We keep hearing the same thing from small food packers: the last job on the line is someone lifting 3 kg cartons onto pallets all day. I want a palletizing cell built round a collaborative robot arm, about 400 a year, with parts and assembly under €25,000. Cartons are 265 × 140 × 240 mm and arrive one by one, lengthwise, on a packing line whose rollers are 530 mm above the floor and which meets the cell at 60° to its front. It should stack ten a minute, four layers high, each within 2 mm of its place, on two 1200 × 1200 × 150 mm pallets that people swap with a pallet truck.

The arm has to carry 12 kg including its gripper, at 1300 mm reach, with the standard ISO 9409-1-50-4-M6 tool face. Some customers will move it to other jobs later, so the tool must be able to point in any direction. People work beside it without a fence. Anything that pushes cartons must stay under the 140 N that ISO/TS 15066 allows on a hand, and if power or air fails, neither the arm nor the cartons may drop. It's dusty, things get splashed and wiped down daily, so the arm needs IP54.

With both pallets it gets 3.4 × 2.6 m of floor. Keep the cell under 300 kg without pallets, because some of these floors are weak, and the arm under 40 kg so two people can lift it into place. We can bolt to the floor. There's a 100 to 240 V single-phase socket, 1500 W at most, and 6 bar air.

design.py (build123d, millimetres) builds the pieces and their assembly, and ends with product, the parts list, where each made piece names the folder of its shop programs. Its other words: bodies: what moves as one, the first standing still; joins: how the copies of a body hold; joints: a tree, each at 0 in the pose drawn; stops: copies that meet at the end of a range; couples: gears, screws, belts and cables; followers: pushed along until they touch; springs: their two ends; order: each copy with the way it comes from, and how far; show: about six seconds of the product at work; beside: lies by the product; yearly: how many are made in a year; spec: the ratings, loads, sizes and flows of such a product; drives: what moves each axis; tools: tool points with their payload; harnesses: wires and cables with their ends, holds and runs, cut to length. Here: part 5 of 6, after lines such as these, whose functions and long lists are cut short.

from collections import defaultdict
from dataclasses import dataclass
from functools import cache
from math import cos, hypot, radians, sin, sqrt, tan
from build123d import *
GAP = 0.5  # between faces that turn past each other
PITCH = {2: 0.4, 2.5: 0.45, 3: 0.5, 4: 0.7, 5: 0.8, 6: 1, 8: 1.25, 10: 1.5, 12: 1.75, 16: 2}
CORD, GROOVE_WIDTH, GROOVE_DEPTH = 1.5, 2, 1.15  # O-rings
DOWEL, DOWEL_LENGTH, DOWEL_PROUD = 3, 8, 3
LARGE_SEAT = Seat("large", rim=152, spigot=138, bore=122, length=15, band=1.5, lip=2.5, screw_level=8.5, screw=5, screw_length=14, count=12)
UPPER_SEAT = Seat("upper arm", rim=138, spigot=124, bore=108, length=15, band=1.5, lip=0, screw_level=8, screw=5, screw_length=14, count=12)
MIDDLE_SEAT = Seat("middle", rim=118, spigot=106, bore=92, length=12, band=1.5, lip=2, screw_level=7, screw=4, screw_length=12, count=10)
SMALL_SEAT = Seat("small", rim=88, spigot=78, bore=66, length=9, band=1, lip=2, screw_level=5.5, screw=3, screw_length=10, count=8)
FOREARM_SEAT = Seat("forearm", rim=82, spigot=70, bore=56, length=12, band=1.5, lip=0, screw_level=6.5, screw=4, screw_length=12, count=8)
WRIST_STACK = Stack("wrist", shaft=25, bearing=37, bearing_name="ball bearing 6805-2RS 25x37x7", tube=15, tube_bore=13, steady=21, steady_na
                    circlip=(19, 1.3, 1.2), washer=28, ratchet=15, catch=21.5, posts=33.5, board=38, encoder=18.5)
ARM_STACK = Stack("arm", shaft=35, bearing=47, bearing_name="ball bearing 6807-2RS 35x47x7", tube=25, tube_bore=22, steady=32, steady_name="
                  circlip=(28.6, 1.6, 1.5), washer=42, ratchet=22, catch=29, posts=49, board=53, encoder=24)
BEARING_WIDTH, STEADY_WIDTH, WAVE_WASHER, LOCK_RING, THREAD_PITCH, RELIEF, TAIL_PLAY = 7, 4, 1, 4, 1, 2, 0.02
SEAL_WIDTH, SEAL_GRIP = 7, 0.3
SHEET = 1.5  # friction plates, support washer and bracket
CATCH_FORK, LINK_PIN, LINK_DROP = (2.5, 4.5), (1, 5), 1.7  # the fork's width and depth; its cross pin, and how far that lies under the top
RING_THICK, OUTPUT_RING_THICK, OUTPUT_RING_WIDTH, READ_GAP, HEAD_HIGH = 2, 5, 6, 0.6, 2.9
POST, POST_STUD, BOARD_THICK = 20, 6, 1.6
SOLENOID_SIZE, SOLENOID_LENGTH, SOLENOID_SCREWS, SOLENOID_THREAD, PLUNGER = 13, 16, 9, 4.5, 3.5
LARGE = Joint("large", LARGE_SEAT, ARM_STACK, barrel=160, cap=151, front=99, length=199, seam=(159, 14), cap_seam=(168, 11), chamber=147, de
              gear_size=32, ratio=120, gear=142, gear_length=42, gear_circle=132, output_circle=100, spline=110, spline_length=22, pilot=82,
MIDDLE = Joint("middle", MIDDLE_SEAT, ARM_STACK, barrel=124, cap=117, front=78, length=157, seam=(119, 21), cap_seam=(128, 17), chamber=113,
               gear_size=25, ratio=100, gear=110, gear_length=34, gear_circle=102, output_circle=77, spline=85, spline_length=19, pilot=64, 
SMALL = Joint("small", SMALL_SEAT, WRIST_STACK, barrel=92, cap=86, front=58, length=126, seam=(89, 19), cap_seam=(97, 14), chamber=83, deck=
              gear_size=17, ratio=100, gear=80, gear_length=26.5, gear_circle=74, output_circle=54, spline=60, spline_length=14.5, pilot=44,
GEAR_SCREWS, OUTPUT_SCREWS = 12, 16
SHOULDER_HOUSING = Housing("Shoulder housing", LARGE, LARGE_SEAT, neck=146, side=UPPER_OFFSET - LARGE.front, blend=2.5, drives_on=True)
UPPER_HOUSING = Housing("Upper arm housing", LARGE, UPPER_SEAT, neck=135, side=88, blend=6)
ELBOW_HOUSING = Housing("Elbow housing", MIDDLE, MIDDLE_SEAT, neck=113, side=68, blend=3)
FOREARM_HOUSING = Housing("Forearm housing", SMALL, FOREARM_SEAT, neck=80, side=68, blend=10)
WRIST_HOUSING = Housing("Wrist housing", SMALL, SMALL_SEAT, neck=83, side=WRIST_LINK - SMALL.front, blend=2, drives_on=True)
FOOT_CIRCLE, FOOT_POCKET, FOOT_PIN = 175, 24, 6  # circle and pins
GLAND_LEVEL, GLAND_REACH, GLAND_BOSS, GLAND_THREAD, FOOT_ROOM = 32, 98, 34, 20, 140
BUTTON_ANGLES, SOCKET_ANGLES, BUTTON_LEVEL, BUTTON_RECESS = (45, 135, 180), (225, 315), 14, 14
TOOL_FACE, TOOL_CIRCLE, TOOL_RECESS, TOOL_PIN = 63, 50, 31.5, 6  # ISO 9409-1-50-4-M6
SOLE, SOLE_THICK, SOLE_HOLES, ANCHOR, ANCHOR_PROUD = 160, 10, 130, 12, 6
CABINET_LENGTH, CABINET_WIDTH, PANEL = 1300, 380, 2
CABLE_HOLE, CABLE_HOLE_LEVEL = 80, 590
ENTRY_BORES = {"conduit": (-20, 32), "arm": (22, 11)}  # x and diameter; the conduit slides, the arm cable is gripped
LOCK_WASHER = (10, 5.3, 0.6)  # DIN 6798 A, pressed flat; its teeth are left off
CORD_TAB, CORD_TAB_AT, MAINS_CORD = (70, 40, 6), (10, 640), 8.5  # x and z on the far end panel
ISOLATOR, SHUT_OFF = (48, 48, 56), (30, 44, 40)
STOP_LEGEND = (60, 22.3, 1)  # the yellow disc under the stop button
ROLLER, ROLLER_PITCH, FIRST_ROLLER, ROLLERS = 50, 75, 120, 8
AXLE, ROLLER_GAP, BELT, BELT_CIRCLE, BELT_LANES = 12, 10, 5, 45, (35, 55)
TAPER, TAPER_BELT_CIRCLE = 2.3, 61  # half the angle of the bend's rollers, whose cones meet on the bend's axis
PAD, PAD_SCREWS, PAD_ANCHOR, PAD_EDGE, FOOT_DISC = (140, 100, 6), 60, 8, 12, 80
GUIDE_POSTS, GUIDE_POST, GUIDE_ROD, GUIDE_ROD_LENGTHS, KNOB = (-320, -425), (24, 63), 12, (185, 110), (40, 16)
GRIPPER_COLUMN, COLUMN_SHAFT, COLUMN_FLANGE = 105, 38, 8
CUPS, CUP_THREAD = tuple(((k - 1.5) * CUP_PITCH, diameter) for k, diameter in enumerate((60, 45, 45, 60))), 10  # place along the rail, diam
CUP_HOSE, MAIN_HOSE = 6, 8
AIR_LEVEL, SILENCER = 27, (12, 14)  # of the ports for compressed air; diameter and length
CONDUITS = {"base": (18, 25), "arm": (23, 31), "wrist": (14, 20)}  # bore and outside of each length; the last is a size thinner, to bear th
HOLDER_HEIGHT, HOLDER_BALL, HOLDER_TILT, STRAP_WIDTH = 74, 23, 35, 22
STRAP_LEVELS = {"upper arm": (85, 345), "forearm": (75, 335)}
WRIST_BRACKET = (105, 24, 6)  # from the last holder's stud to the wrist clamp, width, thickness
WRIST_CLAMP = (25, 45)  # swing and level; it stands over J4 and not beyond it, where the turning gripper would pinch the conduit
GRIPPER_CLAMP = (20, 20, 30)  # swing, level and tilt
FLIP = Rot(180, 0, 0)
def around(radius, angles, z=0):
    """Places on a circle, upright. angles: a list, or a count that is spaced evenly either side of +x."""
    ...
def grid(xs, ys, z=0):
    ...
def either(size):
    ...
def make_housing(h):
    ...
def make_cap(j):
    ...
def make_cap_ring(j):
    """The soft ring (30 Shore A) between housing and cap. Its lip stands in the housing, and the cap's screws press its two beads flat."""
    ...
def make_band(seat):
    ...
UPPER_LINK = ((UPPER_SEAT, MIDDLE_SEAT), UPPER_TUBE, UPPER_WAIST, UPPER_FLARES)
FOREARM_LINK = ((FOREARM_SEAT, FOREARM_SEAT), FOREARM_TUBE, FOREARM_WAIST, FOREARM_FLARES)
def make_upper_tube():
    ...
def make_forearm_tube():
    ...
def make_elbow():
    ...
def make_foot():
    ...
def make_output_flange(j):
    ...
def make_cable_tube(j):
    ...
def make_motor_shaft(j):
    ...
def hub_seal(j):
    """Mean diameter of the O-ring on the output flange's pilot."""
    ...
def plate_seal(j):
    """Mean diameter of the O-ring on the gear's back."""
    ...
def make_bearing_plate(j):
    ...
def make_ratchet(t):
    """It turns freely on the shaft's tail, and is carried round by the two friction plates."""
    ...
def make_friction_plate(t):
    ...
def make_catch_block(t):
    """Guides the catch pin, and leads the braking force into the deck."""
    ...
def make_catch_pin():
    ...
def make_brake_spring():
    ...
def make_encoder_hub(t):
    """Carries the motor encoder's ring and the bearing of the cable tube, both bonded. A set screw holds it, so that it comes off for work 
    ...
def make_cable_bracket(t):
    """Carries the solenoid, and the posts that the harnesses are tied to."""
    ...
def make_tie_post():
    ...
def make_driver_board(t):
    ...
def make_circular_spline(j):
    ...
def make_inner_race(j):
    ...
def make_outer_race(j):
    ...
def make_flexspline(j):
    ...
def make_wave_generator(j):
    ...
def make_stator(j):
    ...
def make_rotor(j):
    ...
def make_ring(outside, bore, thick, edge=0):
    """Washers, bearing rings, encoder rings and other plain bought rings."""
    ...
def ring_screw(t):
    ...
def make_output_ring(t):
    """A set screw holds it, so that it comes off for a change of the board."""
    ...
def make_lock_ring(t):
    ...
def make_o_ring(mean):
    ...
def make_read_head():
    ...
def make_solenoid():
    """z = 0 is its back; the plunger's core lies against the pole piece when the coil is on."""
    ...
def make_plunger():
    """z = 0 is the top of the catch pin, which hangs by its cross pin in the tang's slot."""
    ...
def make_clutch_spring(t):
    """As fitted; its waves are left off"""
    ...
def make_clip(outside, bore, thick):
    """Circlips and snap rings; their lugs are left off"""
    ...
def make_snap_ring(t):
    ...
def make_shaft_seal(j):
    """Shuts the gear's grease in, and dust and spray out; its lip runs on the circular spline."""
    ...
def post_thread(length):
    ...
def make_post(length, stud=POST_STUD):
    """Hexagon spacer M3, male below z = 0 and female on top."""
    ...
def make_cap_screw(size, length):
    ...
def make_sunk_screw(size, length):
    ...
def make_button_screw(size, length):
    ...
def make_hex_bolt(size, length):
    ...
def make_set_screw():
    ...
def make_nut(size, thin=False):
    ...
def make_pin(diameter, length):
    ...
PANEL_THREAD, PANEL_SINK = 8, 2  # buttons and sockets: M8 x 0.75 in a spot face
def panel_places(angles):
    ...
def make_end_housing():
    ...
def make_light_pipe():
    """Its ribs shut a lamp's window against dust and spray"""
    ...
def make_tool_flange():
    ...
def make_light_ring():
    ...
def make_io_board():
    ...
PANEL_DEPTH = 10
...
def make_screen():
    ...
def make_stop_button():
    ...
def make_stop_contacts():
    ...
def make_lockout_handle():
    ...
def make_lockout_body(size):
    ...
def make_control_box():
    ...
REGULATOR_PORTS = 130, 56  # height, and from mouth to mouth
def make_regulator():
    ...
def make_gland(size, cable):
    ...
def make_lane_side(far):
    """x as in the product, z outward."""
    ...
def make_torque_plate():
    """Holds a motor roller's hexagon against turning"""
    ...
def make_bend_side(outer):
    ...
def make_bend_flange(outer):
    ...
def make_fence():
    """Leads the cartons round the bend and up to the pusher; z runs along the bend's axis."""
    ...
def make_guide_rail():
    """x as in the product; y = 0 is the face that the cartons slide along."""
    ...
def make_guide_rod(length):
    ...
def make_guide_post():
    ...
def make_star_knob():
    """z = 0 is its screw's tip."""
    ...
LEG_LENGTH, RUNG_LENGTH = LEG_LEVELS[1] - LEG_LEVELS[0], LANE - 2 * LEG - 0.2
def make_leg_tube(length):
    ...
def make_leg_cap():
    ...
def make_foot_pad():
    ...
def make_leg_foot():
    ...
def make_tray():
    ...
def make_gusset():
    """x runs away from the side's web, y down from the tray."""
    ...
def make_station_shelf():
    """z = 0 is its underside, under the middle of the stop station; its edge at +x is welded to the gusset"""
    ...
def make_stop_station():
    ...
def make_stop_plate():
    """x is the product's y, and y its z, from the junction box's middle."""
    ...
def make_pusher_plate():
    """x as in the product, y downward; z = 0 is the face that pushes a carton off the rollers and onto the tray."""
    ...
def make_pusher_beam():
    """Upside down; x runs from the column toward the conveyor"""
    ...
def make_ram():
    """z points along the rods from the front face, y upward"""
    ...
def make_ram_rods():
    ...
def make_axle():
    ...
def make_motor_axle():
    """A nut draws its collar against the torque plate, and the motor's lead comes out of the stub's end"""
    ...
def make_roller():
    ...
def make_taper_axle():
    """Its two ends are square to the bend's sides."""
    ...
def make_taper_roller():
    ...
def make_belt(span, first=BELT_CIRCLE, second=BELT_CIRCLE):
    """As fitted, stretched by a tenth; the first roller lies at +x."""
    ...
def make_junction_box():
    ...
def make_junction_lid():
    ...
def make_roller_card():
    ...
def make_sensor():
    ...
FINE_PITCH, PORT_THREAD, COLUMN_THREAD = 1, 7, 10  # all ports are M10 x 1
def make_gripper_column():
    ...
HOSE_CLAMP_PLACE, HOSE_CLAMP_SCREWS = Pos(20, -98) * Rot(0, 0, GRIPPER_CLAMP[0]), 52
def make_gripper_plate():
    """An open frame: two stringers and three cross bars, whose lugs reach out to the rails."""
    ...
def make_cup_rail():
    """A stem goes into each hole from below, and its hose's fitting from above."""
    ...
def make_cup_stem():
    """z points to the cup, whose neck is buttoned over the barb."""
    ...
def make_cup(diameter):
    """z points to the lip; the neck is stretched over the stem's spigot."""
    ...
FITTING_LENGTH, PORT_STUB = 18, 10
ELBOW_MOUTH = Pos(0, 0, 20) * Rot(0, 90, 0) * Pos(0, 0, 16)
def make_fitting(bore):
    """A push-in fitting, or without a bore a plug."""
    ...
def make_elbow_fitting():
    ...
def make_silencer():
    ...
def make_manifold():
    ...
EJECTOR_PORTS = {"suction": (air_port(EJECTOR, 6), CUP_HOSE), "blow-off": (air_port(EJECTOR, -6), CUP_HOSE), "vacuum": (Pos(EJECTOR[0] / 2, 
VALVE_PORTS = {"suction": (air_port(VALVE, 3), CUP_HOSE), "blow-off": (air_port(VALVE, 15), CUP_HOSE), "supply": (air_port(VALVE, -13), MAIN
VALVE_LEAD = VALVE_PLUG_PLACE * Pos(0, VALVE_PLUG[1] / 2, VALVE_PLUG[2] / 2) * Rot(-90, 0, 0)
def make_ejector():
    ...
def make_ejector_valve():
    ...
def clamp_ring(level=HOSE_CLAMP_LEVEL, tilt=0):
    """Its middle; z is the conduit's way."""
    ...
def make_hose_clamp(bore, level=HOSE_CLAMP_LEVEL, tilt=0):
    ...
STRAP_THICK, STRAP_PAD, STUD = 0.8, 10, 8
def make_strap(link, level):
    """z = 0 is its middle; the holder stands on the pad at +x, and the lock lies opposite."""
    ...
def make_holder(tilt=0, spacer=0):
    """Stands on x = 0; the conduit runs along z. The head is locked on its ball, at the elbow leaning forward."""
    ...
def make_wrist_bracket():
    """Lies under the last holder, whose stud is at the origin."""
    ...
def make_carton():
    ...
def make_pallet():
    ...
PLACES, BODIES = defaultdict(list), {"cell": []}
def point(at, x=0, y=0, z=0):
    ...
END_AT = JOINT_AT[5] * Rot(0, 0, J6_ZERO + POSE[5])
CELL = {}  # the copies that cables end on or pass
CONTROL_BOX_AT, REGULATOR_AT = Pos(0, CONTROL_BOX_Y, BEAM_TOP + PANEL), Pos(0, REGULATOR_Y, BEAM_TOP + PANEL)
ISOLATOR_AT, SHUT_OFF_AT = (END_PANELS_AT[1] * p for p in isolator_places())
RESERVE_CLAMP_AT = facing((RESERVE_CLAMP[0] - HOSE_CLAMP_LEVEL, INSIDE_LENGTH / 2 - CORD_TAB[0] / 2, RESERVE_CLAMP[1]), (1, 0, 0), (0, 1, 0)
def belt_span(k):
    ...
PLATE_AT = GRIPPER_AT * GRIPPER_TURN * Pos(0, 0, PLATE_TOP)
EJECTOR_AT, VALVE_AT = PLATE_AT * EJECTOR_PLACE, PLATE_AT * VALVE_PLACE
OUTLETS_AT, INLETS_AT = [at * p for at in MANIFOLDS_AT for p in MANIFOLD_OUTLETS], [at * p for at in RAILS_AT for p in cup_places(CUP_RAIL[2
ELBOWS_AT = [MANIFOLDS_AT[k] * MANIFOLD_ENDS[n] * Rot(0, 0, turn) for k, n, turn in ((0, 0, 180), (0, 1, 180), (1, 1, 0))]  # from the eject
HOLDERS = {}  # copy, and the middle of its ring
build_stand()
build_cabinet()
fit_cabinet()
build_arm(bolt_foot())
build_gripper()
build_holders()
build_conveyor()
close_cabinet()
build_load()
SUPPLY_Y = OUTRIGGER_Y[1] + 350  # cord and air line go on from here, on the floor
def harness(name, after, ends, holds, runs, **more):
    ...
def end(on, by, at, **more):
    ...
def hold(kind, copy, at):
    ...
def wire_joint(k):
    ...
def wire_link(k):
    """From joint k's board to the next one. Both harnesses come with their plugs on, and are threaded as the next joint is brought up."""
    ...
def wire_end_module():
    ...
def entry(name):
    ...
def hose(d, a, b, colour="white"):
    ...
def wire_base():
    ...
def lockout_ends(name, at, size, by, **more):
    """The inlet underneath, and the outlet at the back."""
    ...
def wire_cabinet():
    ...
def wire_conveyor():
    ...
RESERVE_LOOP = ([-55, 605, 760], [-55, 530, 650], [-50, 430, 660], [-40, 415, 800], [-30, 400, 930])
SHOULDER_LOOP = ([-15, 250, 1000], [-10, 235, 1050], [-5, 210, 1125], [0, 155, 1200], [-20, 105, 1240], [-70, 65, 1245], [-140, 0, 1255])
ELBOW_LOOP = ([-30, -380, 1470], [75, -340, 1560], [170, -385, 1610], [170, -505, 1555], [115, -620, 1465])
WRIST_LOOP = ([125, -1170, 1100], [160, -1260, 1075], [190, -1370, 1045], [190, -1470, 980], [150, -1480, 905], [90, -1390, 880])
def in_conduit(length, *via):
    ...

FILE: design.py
def wire_gripper():
    ejector, valve = ({name: end(CELL[unit], "fitting", at * port * Pos(0, 0, PORT_STUB)) for name, (port, _) in ports.items()} for unit, at, ports in (("ejector", EJECTOR_AT, EJECTOR_PORTS), ("valve", VALVE_AT, VALVE_PORTS)))
    inlet, outlet = (end(CELL["Air regulator"], "fitting", REGULATOR_AT * Pos(0, 0, REGULATOR_PORTS[0]) * Rot(side * 90, 0, 0) * Pos(0, 0, REGULATOR_PORTS[1] / 2)) for side in (1, -1))
    holds = {"reserve": hold("by", CELL["Reserve clamp"], RESERVE_CLAMP_AT * clamp_ring()), **{name: hold("by", *holder) for name, holder in HOLDERS.items()},
             "clamp": hold("by", CELL["clamp"], PLATE_AT * HOSE_CLAMP_PLACE * clamp_ring(*GRIPPER_CLAMP[1:]) * FLIP)}
    harness("Air hose", "@conveyor", {"regulator": outlet, "valve": valve["supply"]}, holds,
            [["regulator", [140, -130, 350], [155, 130, 560], [150, 400, 890], [60, 600, 905], [-20, 613, 915], "reserve"], in_conduit("base", "reserve", *RESERVE_LOOP, entry("conduit")["at"], *SHOULDER_LOOP, "holder 1"),
             in_conduit("arm", "holder 1", "holder 2", *ELBOW_LOOP, "holder 3", "holder 4", "wrist"), in_conduit("wrist", "wrist", *WRIST_LOOP, "clamp"),
             ["clamp", point(PLATE_AT, 9, -66, 4.5), point(PLATE_AT, 15, -35, 9), point(PLATE_AT, COLUMN_SHAFT / 2 + 6, 0, 22), "valve"]], cables=hose(MAIN_HOSE, "regulator", "valve"))
    supply, vented = lockout_ends("Air shut-off", SHUT_OFF_AT, SHUT_OFF, "fitting")
    harness("Air inlet", CELL["Cable entry"], {"valve": supply, "line": {"by": "open", "at": [-15, SUPPLY_Y, 5], "out": [0, -1, 0]}}, {},
            [["valve", [-110, 610, 690], [-95, 570, 620], [-45, 590, 580], [-15, CABINET_LENGTH / 2, CABLE_HOLE_LEVEL - 10], [-15, CABINET_LENGTH / 2 + 190, 380], "line"]], cables=hose(8, "valve", "line"))
    harness("Air supply", CELL["Cable entry"], {"regulator": inlet, "valve": vented}, {}, [["regulator", [-70, -370, 335], [-150, -250, 380], [-150, 200, 620], [-125, 500, 785], "valve"]], cables=hose(8, "regulator", "valve"))
    for name, beside in (("suction", 4), ("blow-off", 11)):
        harness(f"{name.capitalize()} hose", "@gripper", {"valve": valve[name], "ejector": ejector[name]}, {}, [["valve", point(PLATE_AT, -COLUMN_SHAFT / 2 - beside, 0, AIR_LEVEL), "ejector"]], cables=hose(CUP_HOSE, "valve", "ejector", "blue"))
    elbows = [end(copy, "fitting", at * ELBOW_MOUTH) for copy, at in zip(CELL["Elbow fitting"], ELBOWS_AT)]
    for name, first, last in (("Vacuum hose", ejector["vacuum"], elbows[0]), ("Link hose", *elbows[1:])):
        harness(name, "@gripper", {"from": first, "to": last}, {}, [["from", "to"]], cables=hose(MAIN_HOSE, "from", "to"))
    mouths = [end(copy, "fitting", at * Pos(0, 0, FITTING_LENGTH)) for copy, at in zip(CELL["Vacuum fitting"], OUTLETS_AT + INLETS_AT)]
    for n, (outlet, inlet) in enumerate(zip(mouths, mouths[len(OUTLETS_AT):])):
        crown = [round((a + b) / 2, 1) for a, b in zip(outlet["at"][:2], inlet["at"])] + [outlet["at"][2] + 20]
        harness(f"Cup hose {n + 1}", "@gripper", {"manifold": outlet, "stem": inlet}, {}, [["manifold", crown, "stem"]], cables=hose(CUP_HOSE, "manifold", "stem"))
    plug = END_AT * panel_places(SOCKET_ANGLES)[0] * Pos(0, 0, 6)
    harness("Valve cable", "@conveyor", {"tool": end("Digital socket-1", "M8 8", plug), "valve": end(CELL["valve"], "lead", VALVE_AT * VALVE_LEAD)}, {}, [["tool", point(PLATE_AT, -50, 62, 115), point(PLATE_AT, -15, 40, 70), "valve"]],
            cables=[{"kind": "5x0.14 cable", "d": 3.8, "from": "tool", "to": "valve",
                     "cores": [["+24V", "1", "1", "brown", 0.15], ["DI0", "2", "2", "black", 0.01], ["DO0", "5", "3", "white", 0.05], ["DO1", "6", "5", "grey", 0.05], ["GND", "8", "4", "blue", 0.02]]}])


for number in range(6):
    wire_joint(number)
    wire_link(number)
wire_end_module()
wire_base()
wire_cabinet()
wire_conveyor()
wire_gripper()


# ================================================================ what the pieces are
CASTING, ALUMINIUM, STAINLESS = "aluminium A356", "aluminium 6061-T6", "stainless steel 304"
TEMPERED = "alloy steel 42CrMo4"  # bought hardened and tempered: yield 650 N/mm2
HARD_STAINLESS = "stainless steel 420"  # clinch nuts and studs of the hardened kind that is sold for stainless sheet
SOLENOID = "pull solenoid 13x16, 48 V pulse, 1.5 W holding, 2 N over 3 mm, plunger with a slotted tang"
MAIN_SWITCH = "main switch 2-pole 250 V 20 A, for a padlock, 22 mm mount"
STOP_STATION = "emergency stop button in a yellow box 68 x 68 with feet, 2 NC contacts, 24 V 2 A, M12 plug underneath, IP65"
MOTOR_ROLLER = "stainless motor roller 50 x 320 with two belt grooves, 24 V 35 W, planetary gear, lead through an 11 mm hexagon with M12x1, other end tapped M6"
AIR_SHUT_OFF = "3/2 shut-off valve that vents, for a padlock, 22 mm mount, push-in ports for 8 mm hose"
TAPERED_ROLLER = "tapered bend roller 50 to 75 x 320 with two belt grooves and ball bearings, stainless axle with angled ends tapped M6"
PUSHER = "twin-rod air cylinder 20 x 275 with 20 mm end cushions, reed switch, 1.5 bar regulator and 5/3 valve 24 V 1 W that vents at rest"
EJECTOR_UNIT = "vacuum ejector 6 bar with filter, non-return valve, blow-off inlet and push-in ports"
VALVE_UNIT = "twin 3/2 solenoid valve 24 V 1 W, suction normally open, blow-off normally shut, with a vacuum switch on the blow-off port"
GREY, SILVER, BRUSHED = "#585d63 paint", "#c4c9ce paint", "stainless steel"


def made(name, material, finish, **more):
    return {"folder": name.lower().replace(" ", "_"), "material": material, "finish": finish, **more}


def bought(name, finish=None, grams=None, **more):
    return {"bought": name, **({"finish": finish} if finish else {}), **({"grams": grams} if grams else {}), **more}


def threads(places, size, depth, pitch=None, male=False):
    return [{"male": male, "d": size, "pitch": pitch or PITCH[size], "from": point(p), "to": point(p, z=-depth)} for p in places]


def mounts(places):
    return threads([p * FLIP for p in places], 5, 9)


def ports(places):
    return threads(places, CUP_THREAD, PORT_THREAD + 1, FINE_PITCH)


PORT_NIPPLE = threads([Pos()], CUP_THREAD, PORT_THREAD, FINE_PITCH, male=True)


def ball_holder(spacer):
    stud = STRAP_PAD - 1.5 + spacer
    return bought(f"ball-head conduit holder 31 with locking nut and stud M8 x {stud:g}", "black plastic", 80, threads=threads([Rot(0, 90, 0)], STUD, stud, male=True))


def gear_name(j):
    return f"strain wave reducer SHF-{j.gear_size}-{j.ratio}, hat type, with sealed crossed roller bearing"


def race_threads(j):
    return threads([p * FLIP for p in around(j.output_circle / 2, OUTPUT_SCREWS, j.z_race)], j.screw, j.z_hat - GAP - j.z_race)


def motor_name(j):
    lasting = j.rated / (j.ratio + 1) / 0.75
    return f"frameless servo motor {j.stator} x {j.iron}, 48 V, {lasting:.1f} N m"


def o_ring(mean):
    return bought(f"ORING {mean - CORD:g}x{CORD}")


def shaft_seal(j):
    return bought(f"rotary shaft seal {j.spline} x {j.gear} x {SEAL_WIDTH}, NBR", "black rubber", round(0.008 * (j.gear ** 2 - j.spline ** 2)), material="rubber NBR")


def clutch_spring(j):
    t = j.stack
    return bought(f"crest-to-crest wave spring {t.washer - 1} x {t.tail + 1}, 10 mm free, {j.clutch} N as fitted", "blackened steel", round(j.clutch / 40), material="spring steel")


def post(length):
    return bought(f"hexagon spacer M3x{length}, male and female", "zinc steel", round(0.17 * length + 0.3, 1), material="steel",
                  threads=threads([Pos()], 3, POST_STUD, male=True) + threads([Pos(0, 0, length)], 3, post_thread(length)))


if __name__ == "__main__":
    assembly = Compound(children=[
        *[at * make_foot() for at in PLACES["Foot"]],  # Foot
        *[at * make_housing(SHOULDER_HOUSING) for at in PLACES["Shoulder housing"]],  # Shoulder housing
        *[at * make_housing(UPPER_HOUSING) for at in PLACES["Upper arm housing"]],  # Upper arm housing
        *[at * make_housing(ELBOW_HOUSING) for at in PLACES["Elbow housing"]],  # Elbow housing
        *[at * make_housing(FOREARM_HOUSING) for at in PLACES["Forearm housing"]],  # Forearm housing
        *[at * make_housing(WRIST_HOUSING) for at in PLACES["Wrist housing"]],  # Wrist housing
        *[at * make_upper_tube() for at in PLACES["Upper arm tube"]],  # Upper arm tube
        *[at * make_elbow() for at in PLACES["Elbow"]],  # Elbow
        *[at * make_forearm_tube() for at in PLACES["Forearm tube"]],  # Forearm tube
        *[at * make_cap(LARGE) for at in PLACES["Cap large"]],  # Cap large
        *[at * make_cap_ring(LARGE) for at in PLACES["Cap ring large"]],  # Cap ring large
        *[at * make_cap(MIDDLE) for at in PLACES["Cap middle"]],  # Cap middle
        *[at * make_cap_ring(MIDDLE) for at in PLACES["Cap ring middle"]],  # Cap ring middle
        *[at * make_cap(SMALL) for at in PLACES["Cap small"]],  # Cap small
        *[at * make_cap_ring(SMALL) for at in PLACES["Cap ring small"]],  # Cap ring small
        *[at * make_band(LARGE_SEAT) for at in PLACES["Band large"]],  # Band large
        *[at * make_band(UPPER_SEAT) for at in PLACES["Band upper arm"]],  # Band upper arm
        *[at * make_band(MIDDLE_SEAT) for at in PLACES["Band middle"]],  # Band middle
        *[at * make_band(SMALL_SEAT) for at in PLACES["Band small"]],  # Band small
        *[at * make_band(FOREARM_SEAT) for at in PLACES["Band forearm"]],  # Band forearm
        *[at * make_output_flange(LARGE) for at in PLACES["Output flange large"]],  # Output flange large
        *[at * make_cable_tube(LARGE) for at in PLACES["Cable tube large"]],  # Cable tube large
        *[at * make_bearing_plate(LARGE) for at in PLACES["Bearing plate large"]],  # Bearing plate large
        *[at * make_motor_shaft(LARGE) for at in PLACES["Motor shaft large"]],  # Motor shaft large
        *[at * make_flexspline(LARGE) for at in PLACES["Flexspline large"]],  # Flexspline large
        *[at * make_outer_race(LARGE) for at in PLACES["Output bearing outer ring large"]],  # Output bearing outer ring large
        *[at * make_inner_race(LARGE) for at in PLACES["Output bearing inner ring large"]],  # Output bearing inner ring large
        *[at * make_circular_spline(LARGE) for at in PLACES["Circular spline large"]],  # Circular spline large
        *[at * make_wave_generator(LARGE) for at in PLACES["Wave generator large"]],  # Wave generator large
        *[at * make_stator(LARGE) for at in PLACES["Motor stator large"]],  # Motor stator large
        *[at * make_rotor(LARGE) for at in PLACES["Motor rotor large"]],  # Motor rotor large
        *[at * make_shaft_seal(LARGE) for at in PLACES["Shaft seal large"]],  # Shaft seal large
        *[at * make_clutch_spring(LARGE.stack) for at in PLACES["Clutch spring large"]],  # Clutch spring large
        *[at * make_o_ring(plate_seal(LARGE)) for at in PLACES["Plate O-ring large"]],  # Plate O-ring large
        *[at * make_o_ring(hub_seal(LARGE)) for at in PLACES["Flange O-ring large"]],  # Flange O-ring large
        *[at * make_output_flange(MIDDLE) for at in PLACES["Output flange middle"]],  # Output flange middle
        *[at * make_cable_tube(MIDDLE) for at in PLACES["Cable tube middle"]],  # Cable tube middle
        *[at * make_bearing_plate(MIDDLE) for at in PLACES["Bearing plate middle"]],  # Bearing plate middle
        *[at * make_motor_shaft(MIDDLE) for at in PLACES["Motor shaft middle"]],  # Motor shaft middle
        *[at * make_flexspline(MIDDLE) for at in PLACES["Flexspline middle"]],  # Flexspline middle
        *[at * make_outer_race(MIDDLE) for at in PLACES["Output bearing outer ring middle"]],  # Output bearing outer ring middle
        *[at * make_inner_race(MIDDLE) for at in PLACES["Output bearing inner ring middle"]],  # Output bearing inner ring middle
        *[at * make_circular_spline(MIDDLE) for at in PLACES["Circular spline middle"]],  # Circular spline middle
        *[at * make_wave_generator(MIDDLE) for at in PLACES["Wave generator middle"]],  # Wave generator middle
        *[at * make_stator(MIDDLE) for at in PLACES["Motor stator middle"]],  # Motor stator middle
        *[at * make_rotor(MIDDLE) for at in PLACES["Motor rotor middle"]],  # Motor rotor middle
        *[at * make_shaft_seal(MIDDLE) for at in PLACES["Shaft seal middle"]],  # Shaft seal middle
        *[at * make_clutch_spring(MIDDLE.stack) for at in PLACES["Clutch spring middle"]],  # Clutch spring middle
        *[at * make_o_ring(plate_seal(MIDDLE)) for at in PLACES["Plate O-ring middle"]],  # Plate O-ring middle
        *[at * make_o_ring(hub_seal(MIDDLE)) for at in PLACES["Flange O-ring middle"]],  # Flange O-ring middle
        *[at * make_output_flange(SMALL) for at in PLACES["Output flange small"]],  # Output flange small
        *[at * make_cable_tube(SMALL) for at in PLACES["Cable tube small"]],  # Cable tube small
        *[at * make_bearing_plate(SMALL) for at in PLACES["Bearing plate small"]],  # Bearing plate small
        *[at * make_motor_shaft(SMALL) for at in PLACES["Motor shaft small"]],  # Motor shaft small
        *[at * make_flexspline(SMALL) for at in PLACES["Flexspline small"]],  # Flexspline small
        *[at * make_outer_race(SMALL) for at in PLACES["Output bearing outer ring small"]],  # Output bearing outer ring small
        *[at * make_inner_race(SMALL) for at in PLACES["Output bearing inner ring small"]],  # Output bearing inner ring small
        *[at * make_circular_spline(SMALL) for at in PLACES["Circular spline small"]],  # Circular spline small
        *[at * make_wave_generator(SMALL) for at in PLACES["Wave generator small"]],  # Wave generator small
        *[at * make_stator(SMALL) for at in PLACES["Motor stator small"]],  # Motor stator small
        *[at * make_rotor(SMALL) for at in PLACES["Motor rotor small"]],  # Motor rotor small
        *[at * make_shaft_seal(SMALL) for at in PLACES["Shaft seal small"]],  # Shaft seal small
        *[at * make_clutch_spring(SMALL.stack) for at in PLACES["Clutch spring small"]],  # Clutch spring small
        *[at * make_o_ring(plate_seal(SMALL)) for at in PLACES["Plate O-ring small"]],  # Plate O-ring small
        *[at * make_o_ring(hub_seal(SMALL)) for at in PLACES["Flange O-ring small"]],  # Flange O-ring small
        *[at * make_ring(ARM_STACK.shaft + 3.8, ARM_STACK.shaft, BEARING_WIDTH, 0.3) for at in PLACES["Shaft bearing inner ring arm"]],  # Shaft bearing inner ring arm
        *[at * make_ring(ARM_STACK.bearing, ARM_STACK.shaft + 3.9, BEARING_WIDTH, 0.3) for at in PLACES["Shaft bearing outer ring arm"]],  # Shaft bearing outer ring arm
        *[at * make_ring(ARM_STACK.bearing - 0.8, ARM_STACK.bearing - 6, WAVE_WASHER) for at in PLACES["Wave washer arm"]],  # Wave washer arm
        *[at * make_lock_ring(ARM_STACK) for at in PLACES["Rotor lock ring arm"]],  # Rotor lock ring arm
        *[at * make_ratchet(ARM_STACK) for at in PLACES["Ratchet arm"]],  # Ratchet arm
        *[at * make_friction_plate(ARM_STACK) for at in PLACES["Friction plate arm"]],  # Friction plate arm
        *[at * make_ring(ARM_STACK.washer, ARM_STACK.tail, SHEET) for at in PLACES["Support washer arm"]],  # Support washer arm
        *[at * make_clip(ARM_STACK.tail + 4, *ARM_STACK.circlip[::2]) for at in PLACES["Circlip arm"]],  # Circlip arm
        *[at * make_snap_ring(ARM_STACK) for at in PLACES["Snap ring arm"]],  # Snap ring arm
        *[at * make_catch_block(ARM_STACK) for at in PLACES["Catch block arm"]],  # Catch block arm
        *[at * make_encoder_hub(ARM_STACK) for at in PLACES["Encoder hub arm"]],  # Encoder hub arm
        *[at * make_ring(ARM_STACK.tube + 2.9, ARM_STACK.tube, STEADY_WIDTH, 0.2) for at in PLACES["Tube bearing inner ring arm"]],  # Tube bearing inner ring arm
        *[at * make_ring(ARM_STACK.steady, ARM_STACK.tube + 3, STEADY_WIDTH, 0.2) for at in PLACES["Tube bearing outer ring arm"]],  # Tube bearing outer ring arm
        *[at * make_cable_bracket(ARM_STACK) for at in PLACES["Cable bracket arm"]],  # Cable bracket arm
        *[at * make_driver_board(ARM_STACK) for at in PLACES["Driver board arm"]],  # Driver board arm
        *[at * make_ring(2 * ARM_STACK.encoder, ARM_STACK.boss, RING_THICK, 0.2) for at in PLACES["Motor encoder ring arm"]],  # Motor encoder ring arm
        *[at * make_output_ring(ARM_STACK) for at in PLACES["Output encoder ring arm"]],  # Output encoder ring arm
        *[at * make_ring(WRIST_STACK.shaft + 3.8, WRIST_STACK.shaft, BEARING_WIDTH, 0.3) for at in PLACES["Shaft bearing inner ring wrist"]],  # Shaft bearing inner ring wrist
        *[at * make_ring(WRIST_STACK.bearing, WRIST_STACK.shaft + 3.9, BEARING_WIDTH, 0.3) for at in PLACES["Shaft bearing outer ring wrist"]],  # Shaft bearing outer ring wrist
        *[at * make_ring(WRIST_STACK.bearing - 0.8, WRIST_STACK.bearing - 6, WAVE_WASHER) for at in PLACES["Wave washer wrist"]],  # Wave washer wrist
        *[at * make_lock_ring(WRIST_STACK) for at in PLACES["Rotor lock ring wrist"]],  # Rotor lock ring wrist
        *[at * make_ratchet(WRIST_STACK) for at in PLACES["Ratchet wrist"]],  # Ratchet wrist
        *[at * make_friction_plate(WRIST_STACK) for at in PLACES["Friction plate wrist"]],  # Friction plate wrist
        *[at * make_ring(WRIST_STACK.washer, WRIST_STACK.tail, SHEET) for at in PLACES["Support washer wrist"]],  # Support washer wrist
        *[at * make_clip(WRIST_STACK.tail + 4, *WRIST_STACK.circlip[::2]) for at in PLACES["Circlip wrist"]],  # Circlip wrist
        *[at * make_snap_ring(WRIST_STACK) for at in PLACES["Snap ring wrist"]],  # Snap ring wrist
        *[at * make_catch_block(WRIST_STACK) for at in PLACES["Catch block wrist"]],  # Catch block wrist
        *[at * make_encoder_hub(WRIST_STACK) for at in PLACES["Encoder hub wrist"]],  # Encoder hub wrist
        *[at * make_ring(WRIST_STACK.tube + 2.9, WRIST_STACK.tube, STEADY_WIDTH, 0.2) for at in PLACES["Tube bearing inner ring wrist"]],  # Tube bearing inner ring wrist
        *[at * make_ring(WRIST_STACK.steady, WRIST_STACK.tube + 3, STEADY_WIDTH, 0.2) for at in PLACES["Tube bearing outer ring wrist"]],  # Tube bearing outer ring wrist
        *[at * make_cable_bracket(WRIST_STACK) for at in PLACES["Cable bracket wrist"]],  # Cable bracket wrist
        *[at * make_driver_board(WRIST_STACK) for at in PLACES["Driver board wrist"]],  # Driver board wrist
        *[at * make_ring(2 * WRIST_STACK.encoder, WRIST_STACK.boss, RING_THICK, 0.2) for at in PLACES["Motor encoder ring wrist"]],  # Motor encoder ring wrist
        *[at * make_output_ring(WRIST_STACK) for at in PLACES["Output encoder ring wrist"]],  # Output encoder ring wrist
        *[at * make_brake_spring() for at in PLACES["Brake spring"]],  # Brake spring
        *[at * make_catch_pin() for at in PLACES["Catch pin"]],  # Catch pin
        *[at * make_pin(*LINK_PIN) for at in PLACES["Link pin"]],  # Link pin
        *[at * make_set_screw() for at in PLACES["Ring screw, thread lock"]],  # Ring screw, thread lock
        *[at * make_pin(DOWEL, DOWEL_LENGTH) for at in PLACES["Zero pin"]],  # Zero pin
        *[at * make_solenoid() for at in PLACES["Brake solenoid"]],  # Brake solenoid

        *[at * make_plunger() for at in PLACES["Solenoid plunger"]],  # Solenoid plunger
        *[at * make_cap_screw(2, 5) for at in PLACES["Solenoid screw, thread lock"]],  # Solenoid screw, thread lock
        *[at * make_read_head() for at in PLACES["Motor encoder head"]],  # Motor encoder head
        *[at * make_read_head() for at in PLACES["Output encoder head"]],  # Output encoder head
        *[at * make_post(6) for at in PLACES["Post M3x6, nylon patch"]],  # Post M3x6, nylon patch
        *[at * make_post(16) for at in PLACES["Post M3x16, nylon patch"]],  # Post M3x16, nylon patch
        *[at * make_post(20) for at in PLACES["Post M3x20, thread lock"]],  # Post M3x20, thread lock
        *[at * make_post(30) for at in PLACES["Post M3x30, nylon patch"]],  # Post M3x30, nylon patch
        *[at * make_post(70) for at in PLACES["Post M3x70, nylon patch"]],  # Post M3x70, nylon patch
        *[at * make_cap_screw(3, 25) for at in PLACES["Gear screw M3, thread lock"]],  # Gear screw M3, thread lock
        *[at * make_sunk_screw(3, 10) for at in PLACES["Joint screw M3, thread lock"]],  # Joint screw M3, thread lock
        *[at * make_cap_screw(4, 30) for at in PLACES["Gear screw M4, thread lock"]],  # Gear screw M4, thread lock
        *[at * make_sunk_screw(4, 12) for at in PLACES["Joint screw M4, thread lock"]],  # Joint screw M4, thread lock
        *[at * make_cap_screw(5, 40) for at in PLACES["Gear screw M5, thread lock"]],  # Gear screw M5, thread lock
        *[at * make_sunk_screw(5, 14) for at in PLACES["Joint screw M5, thread lock"]],  # Joint screw M5, thread lock
        *[at * make_button_screw(3, 6) for at in PLACES["Cap screw, nylon patch"]],  # Cap screw, nylon patch
        *[at * make_cap_screw(3, 10) for at in PLACES["Flange screw, thread lock"]],  # Flange screw, thread lock
        *[at * make_end_housing() for at in PLACES["End housing"]],  # End housing
        *[at * make_tool_flange() for at in PLACES["Tool flange"]],  # Tool flange
        *[at * make_light_ring() for at in PLACES["Light ring"]],  # Light ring
        *[at * make_io_board() for at in PLACES["Tool board"]],  # Tool board
        *[at * make_light_pipe() for at in PLACES["Light pipe"]],  # Light pipe
        *[at * make_tie_post() for at in PLACES["Tie post"]],  # Tie post
        *[at * make_push_button() for at in PLACES["Push button"]],  # Push button
        *[at * make_tool_socket() for at in PLACES["Digital socket"]],  # Digital socket
        *[at * make_tool_socket() for at in PLACES["Analogue socket"]],  # Analogue socket
        *[at * make_outrigger() for at in PLACES["Outrigger"]],  # Outrigger
        *[at * make_stand_post() for at in PLACES["Stand post"]],  # Stand post
        *[at * make_stand_tube(RAIL_LENGTH) for at in PLACES["Stand rail"]],  # Stand rail
        *[at * make_stand_tube(SLEEPER_LENGTH) for at in PLACES["Sleeper"]],  # Sleeper
        *[at * make_column() for at in PLACES["Column"]],  # Column
        *[at * make_sole_plate() for at in PLACES["Sole plate"]],  # Sole plate
        *[at * make_bed_plate() for at in PLACES["Bed plate"]],  # Bed plate
        *[at * make_arm_plate() for at in PLACES["Arm plate"]],  # Arm plate
        *[at * make_cabinet_floor() for at in PLACES["Cabinet floor"]],  # Cabinet floor
        *[at * make_cabinet_top() for at in PLACES["Cabinet top"]],  # Cabinet top
        *[at * make_cabinet_end(far=False) for at in PLACES["Cabinet end"]],  # Cabinet end
        *[at * make_cabinet_end(far=True) for at in PLACES["Cabinet far end"]],  # Cabinet far end
        *[at * make_mullion() for at in PLACES["Mullion"]],  # Mullion
        *[at * make_cabinet_back() for at in PLACES["Cabinet back"]],  # Cabinet back
        *[at * make_door() for at in PLACES["Door"]],  # Door
        *[at * make_console_hood() for at in PLACES["Console hood"]],  # Console hood
        *[at * make_console_cheek() for at in PLACES["Console cheek"]],  # Console cheek
        *[at * make_lane_side(far=False) for at in PLACES["Near side"]],  # Near side
        *[at * make_lane_side(far=True) for at in PLACES["Far side"]],  # Far side
        *[at * make_bend_side(outer=False) for at in PLACES["Inner bend side"]],  # Inner bend side
        *[at * make_bend_side(outer=True) for at in PLACES["Outer bend side"]],  # Outer bend side
        *[at * make_bend_flange(outer=False) for at in PLACES["Inner bend flange"]],  # Inner bend flange
        *[at * make_bend_flange(outer=True) for at in PLACES["Outer bend flange"]],  # Outer bend flange
        *[at * make_fence() for at in PLACES["Fence"]],  # Fence
        *[at * make_leg_tube(LEG_LENGTH) for at in PLACES["Leg"]],  # Leg
        *[at * make_leg_tube(RUNG_LENGTH) for at in PLACES["Rung"]],  # Rung
        *[at * make_leg_cap() for at in PLACES["Leg cap"]],  # Leg cap
        *[at * make_foot_pad() for at in PLACES["Foot pad"]],  # Foot pad
        *[at * make_tray() for at in PLACES["Tray"]],  # Tray
        *[at * make_gusset() for at in PLACES["Gusset"]],  # Gusset
        *[at * make_station_shelf() for at in PLACES["Station shelf"]],  # Station shelf
        *[at * make_stop_plate() for at in PLACES["Stop plate"]],  # Stop plate
        *[at * make_pusher_plate() for at in PLACES["Pusher plate"]],  # Pusher plate
        *[at * make_pusher_beam() for at in PLACES["Pusher beam"]],  # Pusher beam
        *[at * make_cord_tab() for at in PLACES["Cord tab"]],  # Cord tab
        *[at * make_gripper_column() for at in PLACES["Gripper column"]],  # Gripper column
        *[at * make_gripper_plate() for at in PLACES["Gripper plate"]],  # Gripper plate
        *[at * make_cup_rail() for at in PLACES["Cup rail"]],  # Cup rail
        *[at * make_weld_nut() for at in PLACES["Weld nut"]],  # Weld nut
        *[at * make_jack() for at in PLACES["Levelling jack"]],  # Levelling jack
        *[at * make_anchor(ANCHOR, SOLE_THICK) for at in PLACES["Floor anchor"]],  # Floor anchor
        *[at * make_anchor(PAD_ANCHOR, PAD[2]) for at in PLACES["Pad anchor"]],  # Pad anchor
        *[at * make_nut(16) for at in PLACES["Jack lock nut"]],  # Jack lock nut
        *[at * make_nut(12) for at in PLACES["Leg lock nut"]],  # Leg lock nut
        *[at * make_nut(5) for at in PLACES["Earth nut"]],  # Earth nut
        *[at * make_ring(*LOCK_WASHER) for at in PLACES["Toothed lock washer"]],  # Toothed lock washer
        *[at * make_earth_stud() for at in PLACES["Earth stud"]],  # Earth stud
        *[at * make_hose_clamp(MAINS_CORD) for at in PLACES["Cord clamp"]],  # Cord clamp
        *[at * make_button_screw(5, 12) for at in PLACES["Panel screw M5x12, thread lock"]],  # Panel screw M5x12, thread lock
        *[at * make_button_screw(5, 16) for at in PLACES["Panel screw M5x16, thread lock"]],  # Panel screw M5x16, thread lock
        *[at * make_ram() for at in PLACES["Pusher cylinder"]],  # Pusher cylinder
        *[at * make_ram_rods() for at in PLACES["Pusher rods"]],  # Pusher rods
        *[at * make_clinch_nut() for at in PLACES["Clinch nut"]],  # Clinch nut
        *[at * make_button_screw(5, 8) for at in PLACES["Panel screw M5x8"]],  # Panel screw M5x8
        *[at * make_button_screw(5, 12) for at in PLACES["Panel screw M5x12"]],  # Panel screw M5x12
        *[at * make_button_screw(5, 16) for at in PLACES["Panel screw M5x16"]],  # Panel screw M5x16
        *[at * make_handle() for at in PLACES["Handle"]],  # Handle
        *[at * make_grommet() for at in PLACES["Grommet"]],  # Grommet
        *[at * make_cable_entry() for at in PLACES["Cable entry"]],  # Cable entry
        *[at * make_screen() for at in PLACES["Touch panel"]],  # Touch panel
        *[at * make_stop_button() for at in PLACES["Stop button"]],  # Stop button
        *[at * make_stop_contacts() for at in PLACES["Stop contacts"]],  # Stop contacts
        *[at * make_ring(*STOP_LEGEND) for at in PLACES["Stop legend"]],  # Stop legend
        *[at * make_stop_station() for at in PLACES["Stop station"]],  # Stop station
        *[at * make_stop_button() for at in PLACES["Stop station button"]],  # Stop station button
        *[at * make_lockout_handle() for at in PLACES["Main switch handle"]],  # Main switch handle
        *[at * make_lockout_body(ISOLATOR) for at in PLACES["Main switch"]],  # Main switch
        *[at * make_lockout_handle() for at in PLACES["Air shut-off handle"]],  # Air shut-off handle
        *[at * make_lockout_body(SHUT_OFF) for at in PLACES["Air shut-off"]],  # Air shut-off
        *[at * make_control_box() for at in PLACES["Control box"]],  # Control box
        *[at * make_regulator() for at in PLACES["Air regulator"]],  # Air regulator
        *[at * make_gland(GLAND_THREAD, ENTRY_BORES["arm"][1]) for at in PLACES["Arm cable gland"]],  # Arm cable gland
        *[at * make_gland(12, 5.5) for at in PLACES["Box gland"]],  # Box gland
        *[at * make_pin(FOOT_PIN, 20) for at in PLACES["Foot pin"]],  # Foot pin
        *[at * make_ring(20, 10.5, 2) for at in PLACES["Foot washer"]],  # Foot washer
        *[at * make_cap_screw(10, 35) for at in PLACES["Foot bolt, thread lock"]],  # Foot bolt, thread lock
        *[at * make_leg_foot() for at in PLACES["Leg foot"]],  # Leg foot
        *[at * make_axle() for at in PLACES["Roller axle"]],  # Roller axle
        *[at * make_roller() for at in PLACES["Roller tube"]],  # Roller tube
        *[at * make_motor_axle() for at in PLACES["Motor roller axle"]],  # Motor roller axle
        *[at * make_torque_plate() for at in PLACES["Torque plate"]],  # Torque plate
        *[at * make_nut(AXLE, thin=True) for at in PLACES["Stub nut, thread lock"]],  # Stub nut, thread lock
        *[at * make_roller() for at in PLACES["Motor roller tube"]],  # Motor roller tube
        *[at * make_taper_axle() for at in PLACES["Tapered roller axle"]],  # Tapered roller axle
        *[at * make_taper_roller() for at in PLACES["Tapered roller tube"]],  # Tapered roller tube
        *[at * make_guide_rail() for at in PLACES["Guide rail"]],  # Guide rail
        *[at * make_guide_rod(GUIDE_ROD_LENGTHS[0]) for at in PLACES["Guide rod"]],  # Guide rod
        *[at * make_guide_rod(GUIDE_ROD_LENGTHS[1]) for at in PLACES["Short guide rod"]],  # Short guide rod
        *[at * make_guide_post() for at in PLACES["Guide post"]],  # Guide post
        *[at * make_star_knob() for at in PLACES["Star knob"]],  # Star knob
        *[at * make_hex_bolt(6, 16) for at in PLACES["Axle bolt, thread lock"]],  # Axle bolt, thread lock
        *[at * make_belt(ROLLER_PITCH) for at in PLACES["Round belt"]],  # Round belt
        *[at * make_belt(belt_span(ROLLERS - 1), BELT_CIRCLE, TAPER_BELT_CIRCLE) for at in PLACES["Lead-in belt"]],  # Lead-in belt
        *[at * make_belt(belt_span(ROLLERS), TAPER_BELT_CIRCLE, TAPER_BELT_CIRCLE) for at in PLACES["Outer bend belt"]],  # Outer bend belt
        *[at * make_belt(belt_span(ROLLERS + 1), TAPER_BELT_CIRCLE, TAPER_BELT_CIRCLE) for at in PLACES["Inner bend belt"]],  # Inner bend belt
        *[at * make_junction_box() for at in PLACES["Junction box"]],  # Junction box
        *[at * make_junction_lid() for at in PLACES["Junction lid"]],  # Junction lid
        *[at * make_roller_card() for at in PLACES["Roller card"]],  # Roller card
        *[at * make_sensor() for at in PLACES["Carton sensor"]],  # Carton sensor
        *[at * make_sensor() for at in PLACES["Stop sensor"]],  # Stop sensor
        *[at * make_sunk_screw(3, 8) for at in PLACES["Sensor screw"]],  # Sensor screw
        *[at * make_pin(TOOL_PIN, 12) for at in PLACES["Gripper pin"]],  # Gripper pin
        *[at * make_cap_screw(6, 16) for at in PLACES["Gripper bolt, thread lock"]],  # Gripper bolt, thread lock
        *[at * make_ejector() for at in PLACES["Ejector"]],  # Ejector
        *[at * make_ejector_valve() for at in PLACES["Ejector valve"]],  # Ejector valve
        *[at * make_cup_stem() for at in PLACES["Cup stem"]],  # Cup stem
        *[at * make_cup(60) for at in PLACES["Suction cup 60"]],  # Suction cup 60
        *[at * make_cup(45) for at in PLACES["Suction cup 45"]],  # Suction cup 45
        *[at * make_fitting(CUP_HOSE) for at in PLACES["Vacuum fitting"]],  # Vacuum fitting
        *[at * make_elbow_fitting() for at in PLACES["Elbow fitting"]],  # Elbow fitting
        *[at * make_fitting(0) for at in PLACES["Manifold plug"]],  # Manifold plug
        *[at * make_manifold() for at in PLACES["Manifold"]],  # Manifold
        *[at * make_silencer() for at in PLACES["Silencer"]],  # Silencer
        *[at * make_hose_clamp(CONDUITS["base"][1]) for at in PLACES["Reserve clamp"]],  # Reserve clamp
        *[at * make_hose_clamp(CONDUITS["arm"][1], WRIST_CLAMP[1]) for at in PLACES["Wrist clamp"]],  # Wrist clamp
        *[at * make_hose_clamp(CONDUITS["wrist"][1], *GRIPPER_CLAMP[1:]) for at in PLACES["Conduit clamp"]],  # Conduit clamp
        *[at * make_holder() for at in PLACES["Conduit holder"]],  # Conduit holder
        *[at * make_holder(HOLDER_TILT) for at in PLACES["Elbow holder"]],  # Elbow holder
        *[at * make_holder(0, WRIST_BRACKET[2]) for at in PLACES["Bracket holder"]],  # Bracket holder
        *[at * make_wrist_bracket() for at in PLACES["Wrist bracket"]],  # Wrist bracket
        *[at * make_strap(UPPER_LINK, STRAP_LEVELS["upper arm"][0]) for at in PLACES["Strap upper arm 1"]],  # Strap upper arm 1
        *[at * make_strap(UPPER_LINK, STRAP_LEVELS["upper arm"][1]) for at in PLACES["Strap upper arm 2"]],  # Strap upper arm 2
        *[at * make_strap(FOREARM_LINK, STRAP_LEVELS["forearm"][0]) for at in PLACES["Strap forearm 1"]],  # Strap forearm 1
        *[at * make_strap(FOREARM_LINK, STRAP_LEVELS["forearm"][1]) for at in PLACES["Strap forearm 2"]],  # Strap forearm 2
        *[at * make_carton() for at in PLACES["Carton"]],  # Carton
        *[at * make_pallet() for at in PLACES["Pallet"]],  # Pallet
    ])

product = {
    "name": "Palletizing collaborative robot arm",
    "yearly": 400,
    "pieces": {
        "Foot": made("Foot", CASTING, SILVER),
        "Shoulder housing": made("Shoulder housing", CASTING, GREY),
        "Upper arm housing": made("Upper arm housing", CASTING, GREY),
        "Elbow housing": made("Elbow housing", CASTING, GREY),
        "Forearm housing": made("Forearm housing", CASTING, GREY),
        "Wrist housing": made("Wrist housing", CASTING, GREY),
        "Upper arm tube": made("Upper arm tube", CASTING, GREY),
        "Elbow": made("Elbow", CASTING, SILVER),
        "Forearm tube": made("Forearm tube", ALUMINIUM, GREY),
        "Cap large": made("Cap large", "PC-ABS", "#53585e plastic"),
        "Cap ring large": made("Cap ring large", "TPE", "#cdd0d3 plastic"),
        "Cap middle": made("Cap middle", "PC-ABS", "#53585e plastic"),
        "Cap ring middle": made("Cap ring middle", "TPE", "#cdd0d3 plastic"),
        "Cap small": made("Cap small", "PC-ABS", "#53585e plastic"),
        "Cap ring small": made("Cap ring small", "TPE", "#cdd0d3 plastic"),
        "Band large": made("Band large", "rubber NBR", "black rubber"),
        "Band upper arm": made("Band upper arm", "rubber NBR", "black rubber"),
        "Band middle": made("Band middle", "rubber NBR", "black rubber"),
        "Band small": made("Band small", "rubber NBR", "black rubber"),
        "Band forearm": made("Band forearm", "rubber NBR", "black rubber"),
        "Output flange large": made("Output flange large", ALUMINIUM, "aluminium"),
        "Cable tube large": made("Cable tube large", ALUMINIUM, "aluminium"),
        "Bearing plate large": made("Bearing plate large", ALUMINIUM, "aluminium"),
        "Motor shaft large": made("Motor shaft large", TEMPERED, "blackened steel"),
        "Flexspline large": bought(gear_name(LARGE), "steel", 185),
        "Output bearing outer ring large": bought(gear_name(LARGE), "steel", 830),
        "Output bearing inner ring large": bought(gear_name(LARGE), "steel", 590, threads=race_threads(LARGE)),
        "Circular spline large": bought(gear_name(LARGE), "steel", 720),
        "Wave generator large": bought(gear_name(LARGE), "steel", 420),
        "Motor stator large": bought(motor_name(LARGE), "copper", 1250),
        "Motor rotor large": bought(motor_name(LARGE), "blackened steel", 380),
        "Shaft seal large": shaft_seal(LARGE),
        "Clutch spring large": clutch_spring(LARGE),
        "Plate O-ring large": o_ring(plate_seal(LARGE)),
        "Flange O-ring large": o_ring(hub_seal(LARGE)),
        "Output flange middle": made("Output flange middle", ALUMINIUM, "aluminium"),
        "Cable tube middle": made("Cable tube middle", ALUMINIUM, "aluminium"),
        "Bearing plate middle": made("Bearing plate middle", ALUMINIUM, "aluminium"),
        "Motor shaft middle": made("Motor shaft middle", TEMPERED, "blackened steel"),
        "Flexspline middle": bought(gear_name(MIDDLE), "steel", 115),
        "Output bearing outer ring middle": bought(gear_name(MIDDLE), "steel", 370),
        "Output bearing inner ring middle": bought(gear_name(MIDDLE), "steel", 230, threads=race_threads(MIDDLE)),
        "Circular spline middle": bought(gear_name(MIDDLE), "steel", 360),
        "Wave generator middle": bought(gear_name(MIDDLE), "steel", 160),
        "Motor stator middle": bought(motor_name(MIDDLE), "copper", 490),
        "Motor rotor middle": bought(motor_name(MIDDLE), "blackened steel", 160),
        "Shaft seal middle": shaft_seal(MIDDLE),
        "Clutch spring middle": clutch_spring(MIDDLE),
        "Plate O-ring middle": o_ring(plate_seal(MIDDLE)),
        "Flange O-ring middle": o_ring(hub_seal(MIDDLE)),
        "Output flange small": made("Output flange small", ALUMINIUM, "aluminium"),
        "Cable tube small": made("Cable tube small", ALUMINIUM, "aluminium"),
        "Bearing plate small": made("Bearing plate small", ALUMINIUM, "aluminium"),
        "Motor shaft small": made("Motor shaft small", TEMPERED, "blackened steel"),
        "Flexspline small": bought(gear_name(SMALL), "steel", 65),
        "Output bearing outer ring small": bought(gear_name(SMALL), "steel", 165),
        "Output bearing inner ring small": bought(gear_name(SMALL), "steel", 90, threads=race_threads(SMALL)),
        "Circular spline small": bought(gear_name(SMALL), "steel", 145),
        "Wave generator small": bought(gear_name(SMALL), "steel", 38),
        "Motor stator small": bought(motor_name(SMALL), "copper", 170),
        "Motor rotor small": bought(motor_name(SMALL), "blackened steel", 55),
        "Shaft seal small": shaft_seal(SMALL),
        "Clutch spring small": clutch_spring(SMALL),
        "Plate O-ring small": o_ring(plate_seal(SMALL)),
        "Flange O-ring small": o_ring(hub_seal(SMALL)),
        "Shaft bearing inner ring arm": bought(ARM_STACK.bearing_name, "steel", 11),
        "Shaft bearing outer ring arm": bought(ARM_STACK.bearing_name, "steel", 18),
        "Wave washer arm": bought("bearing preload wave washer for a 47 mm bore, 2.5 mm free", "blackened steel", 1, material="spring steel"),
        "Rotor lock ring arm": bought("slotted lock nut M34x1", "steel", 14, threads=threads([Pos(0, 0, LOCK_RING)], ARM_STACK.thread, LOCK_RING, THREAD_PITCH)),
        "Ratchet arm": made("Ratchet arm", "steel C45", "blackened steel"),
        "Friction plate arm": made("Friction plate arm", "phosphor bronze", "bronze"),
        "Support washer arm": bought(f"shim washer DIN 988 {ARM_STACK.tail} x {ARM_STACK.washer} x {SHEET}", "steel", 7.5, material="spring steel"),
        "Circlip arm": bought(f"circlip DIN 471 {ARM_STACK.tail} x {ARM_STACK.circlip[2]}", "blackened steel", 3.3, material="spring steel", flexible=True),
        "Snap ring arm": bought(f"snap ring SB {ARM_STACK.bearing} for a bore", "blackened steel", 3, material="spring steel", flexible=True),
        "Catch block arm": made("Catch block arm", TEMPERED, "blackened steel"),
        "Encoder hub arm": made("Encoder hub arm", ALUMINIUM, "aluminium"),
        "Tube bearing inner ring arm": bought(ARM_STACK.steady_name, "steel", 3),
        "Tube bearing outer ring arm": bought(ARM_STACK.steady_name, "steel", 4),
        "Cable bracket arm": made("Cable bracket arm", "aluminium 5052-H32", "aluminium"),
        "Driver board arm": made("Driver board arm", "FR4", "green plastic"),
        "Motor encoder ring arm": bought("magnetic encoder ring 48 mm, 17 bit", "blackened steel", 10),
        "Output encoder ring arm": bought("absolute magnetic encoder ring 37 mm, 19 bit, hub tapped M3", "blackened steel", 18, threads=threads(ring_screw(ARM_STACK), 3, OUTPUT_RING_WIDTH)),
        "Shaft bearing inner ring wrist": bought(WRIST_STACK.bearing_name, "steel", 8),
        "Shaft bearing outer ring wrist": bought(WRIST_STACK.bearing_name, "steel", 14),
        "Wave washer wrist": bought("bearing preload wave washer for a 37 mm bore, 2.5 mm free", "blackened steel", 1, material="spring steel"),
        "Rotor lock ring wrist": bought("slotted lock nut M24x1", "steel", 8, threads=threads([Pos(0, 0, LOCK_RING)], WRIST_STACK.thread, LOCK_RING, THREAD_PITCH)),
        "Ratchet wrist": made("Ratchet wrist", "steel C45", "blackened steel"),
        "Friction plate wrist": made("Friction plate wrist", "phosphor bronze", "bronze"),
        "Support washer wrist": bought(f"shim washer DIN 988 {WRIST_STACK.tail} x {WRIST_STACK.washer} x {SHEET}", "steel", 3.4, material="spring steel"),
        "Circlip wrist": bought(f"circlip DIN 471 {WRIST_STACK.tail} x {WRIST_STACK.circlip[2]}", "blackened steel", 1.3, material="spring steel"),
        "Snap ring wrist": bought(f"snap ring SB {WRIST_STACK.bearing} for a bore", "blackened steel", 2, material="spring steel", flexible=True),
        "Catch block wrist": made("Catch block wrist", TEMPERED, "blackened steel"),
        "Encoder hub wrist": made("Encoder hub wrist", ALUMINIUM, "aluminium"),
        "Tube bearing inner ring wrist": bought(WRIST_STACK.steady_name, "steel", 1.5),
        "Tube bearing outer ring wrist": bought(WRIST_STACK.steady_name, "steel", 2),
        "Cable bracket wrist": made("Cable bracket wrist", "aluminium 5052-H32", "aluminium"),
        "Driver board wrist": made("Driver board wrist", "FR4", "green plastic"),
        "Motor encoder ring wrist": bought("magnetic encoder ring 37 mm, 17 bit", "blackened steel", 7),
        "Output encoder ring wrist": bought("absolute magnetic encoder ring 27 mm, 19 bit, hub tapped M3", "blackened steel", 12, threads=threads(ring_screw(WRIST_STACK), 3, OUTPUT_RING_WIDTH)),
        "Brake spring": made("Brake spring", "spring steel", "steel"),
        "Catch pin": made("Catch pin", "tool steel O1", "blackened steel"),
        "Ring screw, thread lock": bought("ISO4026 M3x5"),
        "Zero pin": bought("ISO2338 3x8"),
        "Brake solenoid": bought(SOLENOID, "zinc steel", 12, threads=threads(grid([0], either(SOLENOID_SCREWS)), 2, SOLENOID_THREAD)),
        "Solenoid plunger": bought(SOLENOID, "steel", 2.7),
        "Link pin": bought("spring pin ISO 8752 1 x 5", "blackened steel", 0.03, material="spring steel"),
        "Solenoid screw, thread lock": bought("ISO4762 M2x5"),
        "Motor encoder head": bought("magnetic encoder read head, SPI, 3.3 V, solder pads", "black plastic", 0.4),
        "Output encoder head": bought("absolute magnetic encoder read head, SPI, 3.3 V, solder pads", "black plastic", 0.4),
        "Post M3x6, nylon patch": post(6),
        "Post M3x16, nylon patch": post(16),
        "Post M3x20, thread lock": post(20),
        "Post M3x30, nylon patch": post(30),
        "Post M3x70, nylon patch": post(70),
        "Gear screw M3, thread lock": bought("ISO4762 M3x25"),
        "Joint screw M3, thread lock": bought("ISO10642 M3x10"),
        "Gear screw M4, thread lock": bought("ISO4762 M4x30"),
        "Joint screw M4, thread lock": bought("ISO10642 M4x12"),
        "Gear screw M5, thread lock": bought("ISO4762 M5x40"),
        "Joint screw M5, thread lock": bought("ISO10642 M5x14"),
        "Cap screw, nylon patch": bought("ISO7380 M3x6"),
        "Flange screw, thread lock": bought("ISO4762 M3x10"),
        "End housing": made("End housing", ALUMINIUM, SILVER),
        "Tool flange": made("Tool flange", ALUMINIUM, "aluminium"),
        "Light ring": made("Light ring", "PC", "#d5dde8 plastic"),
        "Tool board": made("Tool board", "FR4", "green plastic"),
        "Light pipe": bought("ribbed press-in light pipe 4 x 8, sealing", "clear", 0.2, material="PC"),
        "Tie post": bought("self-clinching standoff 6 x 9 with a groove for a cable tie", "aluminium", 0.6),
        "Push button": bought("sealed push button M8x0.75, 24 V 0.1 A", "stainless steel", 4, threads=threads([Pos()], PANEL_THREAD, PANEL_DEPTH, 0.75, male=True)),
        "Digital socket": bought("M8 panel socket, 8 pins, 30 V 1.5 A, thread M8x0.75", "chrome", 5, threads=threads([Pos()], PANEL_THREAD, PANEL_DEPTH, 0.75, male=True)),
        "Analogue socket": bought("M8 panel socket, 5 pins, 30 V 3 A, thread M8x0.75", "chrome", 5, threads=threads([Pos()], PANEL_THREAD, PANEL_DEPTH, 0.75, male=True)),
        "Outrigger": made("Outrigger", STAINLESS, BRUSHED),
        "Stand post": made("Stand post", STAINLESS, BRUSHED),
        "Stand rail": made("Stand rail", STAINLESS, BRUSHED),
        "Sleeper": made("Sleeper", STAINLESS, BRUSHED),
        "Column": made("Column", STAINLESS, BRUSHED),
        "Sole plate": made("Sole plate", STAINLESS, BRUSHED),
        "Bed plate": made("Bed plate", STAINLESS, BRUSHED),
        "Arm plate": made("Arm plate", STAINLESS, BRUSHED),
        "Cabinet floor": made("Cabinet floor", STAINLESS, BRUSHED),
        "Cabinet top": made("Cabinet top", STAINLESS, BRUSHED),
        "Cabinet end": made("Cabinet end", STAINLESS, BRUSHED),
        "Cabinet far end": made("Cabinet far end", STAINLESS, BRUSHED),
        "Mullion": made("Mullion", STAINLESS, BRUSHED),
        "Cabinet back": made("Cabinet back", STAINLESS, BRUSHED),
        "Door": made("Door", STAINLESS, BRUSHED),
        "Console hood": made("Console hood", STAINLESS, BRUSHED),
        "Console cheek": made("Console cheek", STAINLESS, BRUSHED),
        "Near side": made("Near side", STAINLESS, BRUSHED),
        "Far side": made("Far side", STAINLESS, BRUSHED),
        "Inner bend side": made("Inner bend side", STAINLESS, BRUSHED),
        "Outer bend side": made("Outer bend side", STAINLESS, BRUSHED),
        "Inner bend flange": made("Inner bend flange", STAINLESS, BRUSHED),
        "Outer bend flange": made("Outer bend flange", STAINLESS, BRUSHED),
        "Fence": made("Fence", STAINLESS, BRUSHED),
        "Leg": made("Leg", STAINLESS, BRUSHED),
        "Rung": made("Rung", STAINLESS, BRUSHED),
        "Leg cap": made("Leg cap", STAINLESS, BRUSHED),
        "Foot pad": made("Foot pad", STAINLESS, BRUSHED),
        "Tray": made("Tray", STAINLESS, BRUSHED),
        "Gusset": made("Gusset", STAINLESS, BRUSHED),
        "Station shelf": made("Station shelf", STAINLESS, BRUSHED),
        "Torque plate": made("Torque plate", STAINLESS, BRUSHED),
        "Stop plate": made("Stop plate", STAINLESS, BRUSHED),
        "Pusher plate": made("Pusher plate", STAINLESS, BRUSHED),
        "Pusher beam": made("Pusher beam", STAINLESS, BRUSHED),
        "Cord tab": made("Cord tab", STAINLESS, BRUSHED),
        "Gripper column": made("Gripper column", ALUMINIUM, "aluminium"),
        "Gripper plate": made("Gripper plate", ALUMINIUM, "aluminium"),
        "Cup rail": made("Cup rail", "aluminium 6063-T6", "aluminium"),
        "Weld nut": bought("hexagon weld nut DIN 929 M16", BRUSHED, 29, material=STAINLESS, threads=threads([Pos(0, 0, WELD_NUT)], JACK_THREAD, WELD_NUT)),
        "Levelling jack": bought("levelling foot 50, M16x85", BRUSHED, 400, material=STAINLESS, threads=threads([Pos(0, 0, JACK_LENGTH)], JACK_THREAD, JACK_LENGTH - 44, male=True)),
        "Floor anchor": bought("stainless wedge anchor M12 with washer and nut", BRUSHED, 50, material=STAINLESS),
        "Pad anchor": bought("stainless wedge anchor M8 with washer and nut", BRUSHED, 15, material=STAINLESS),
        "Jack lock nut": bought("ISO4032 M16"),
        "Leg lock nut": bought("ISO4032 M12"),
        "Earth nut": bought("ISO4032 M5"),
        "Toothed lock washer": bought("toothed lock washer DIN 6798 A 5.3, stainless", BRUSHED, 0.3, material=STAINLESS),
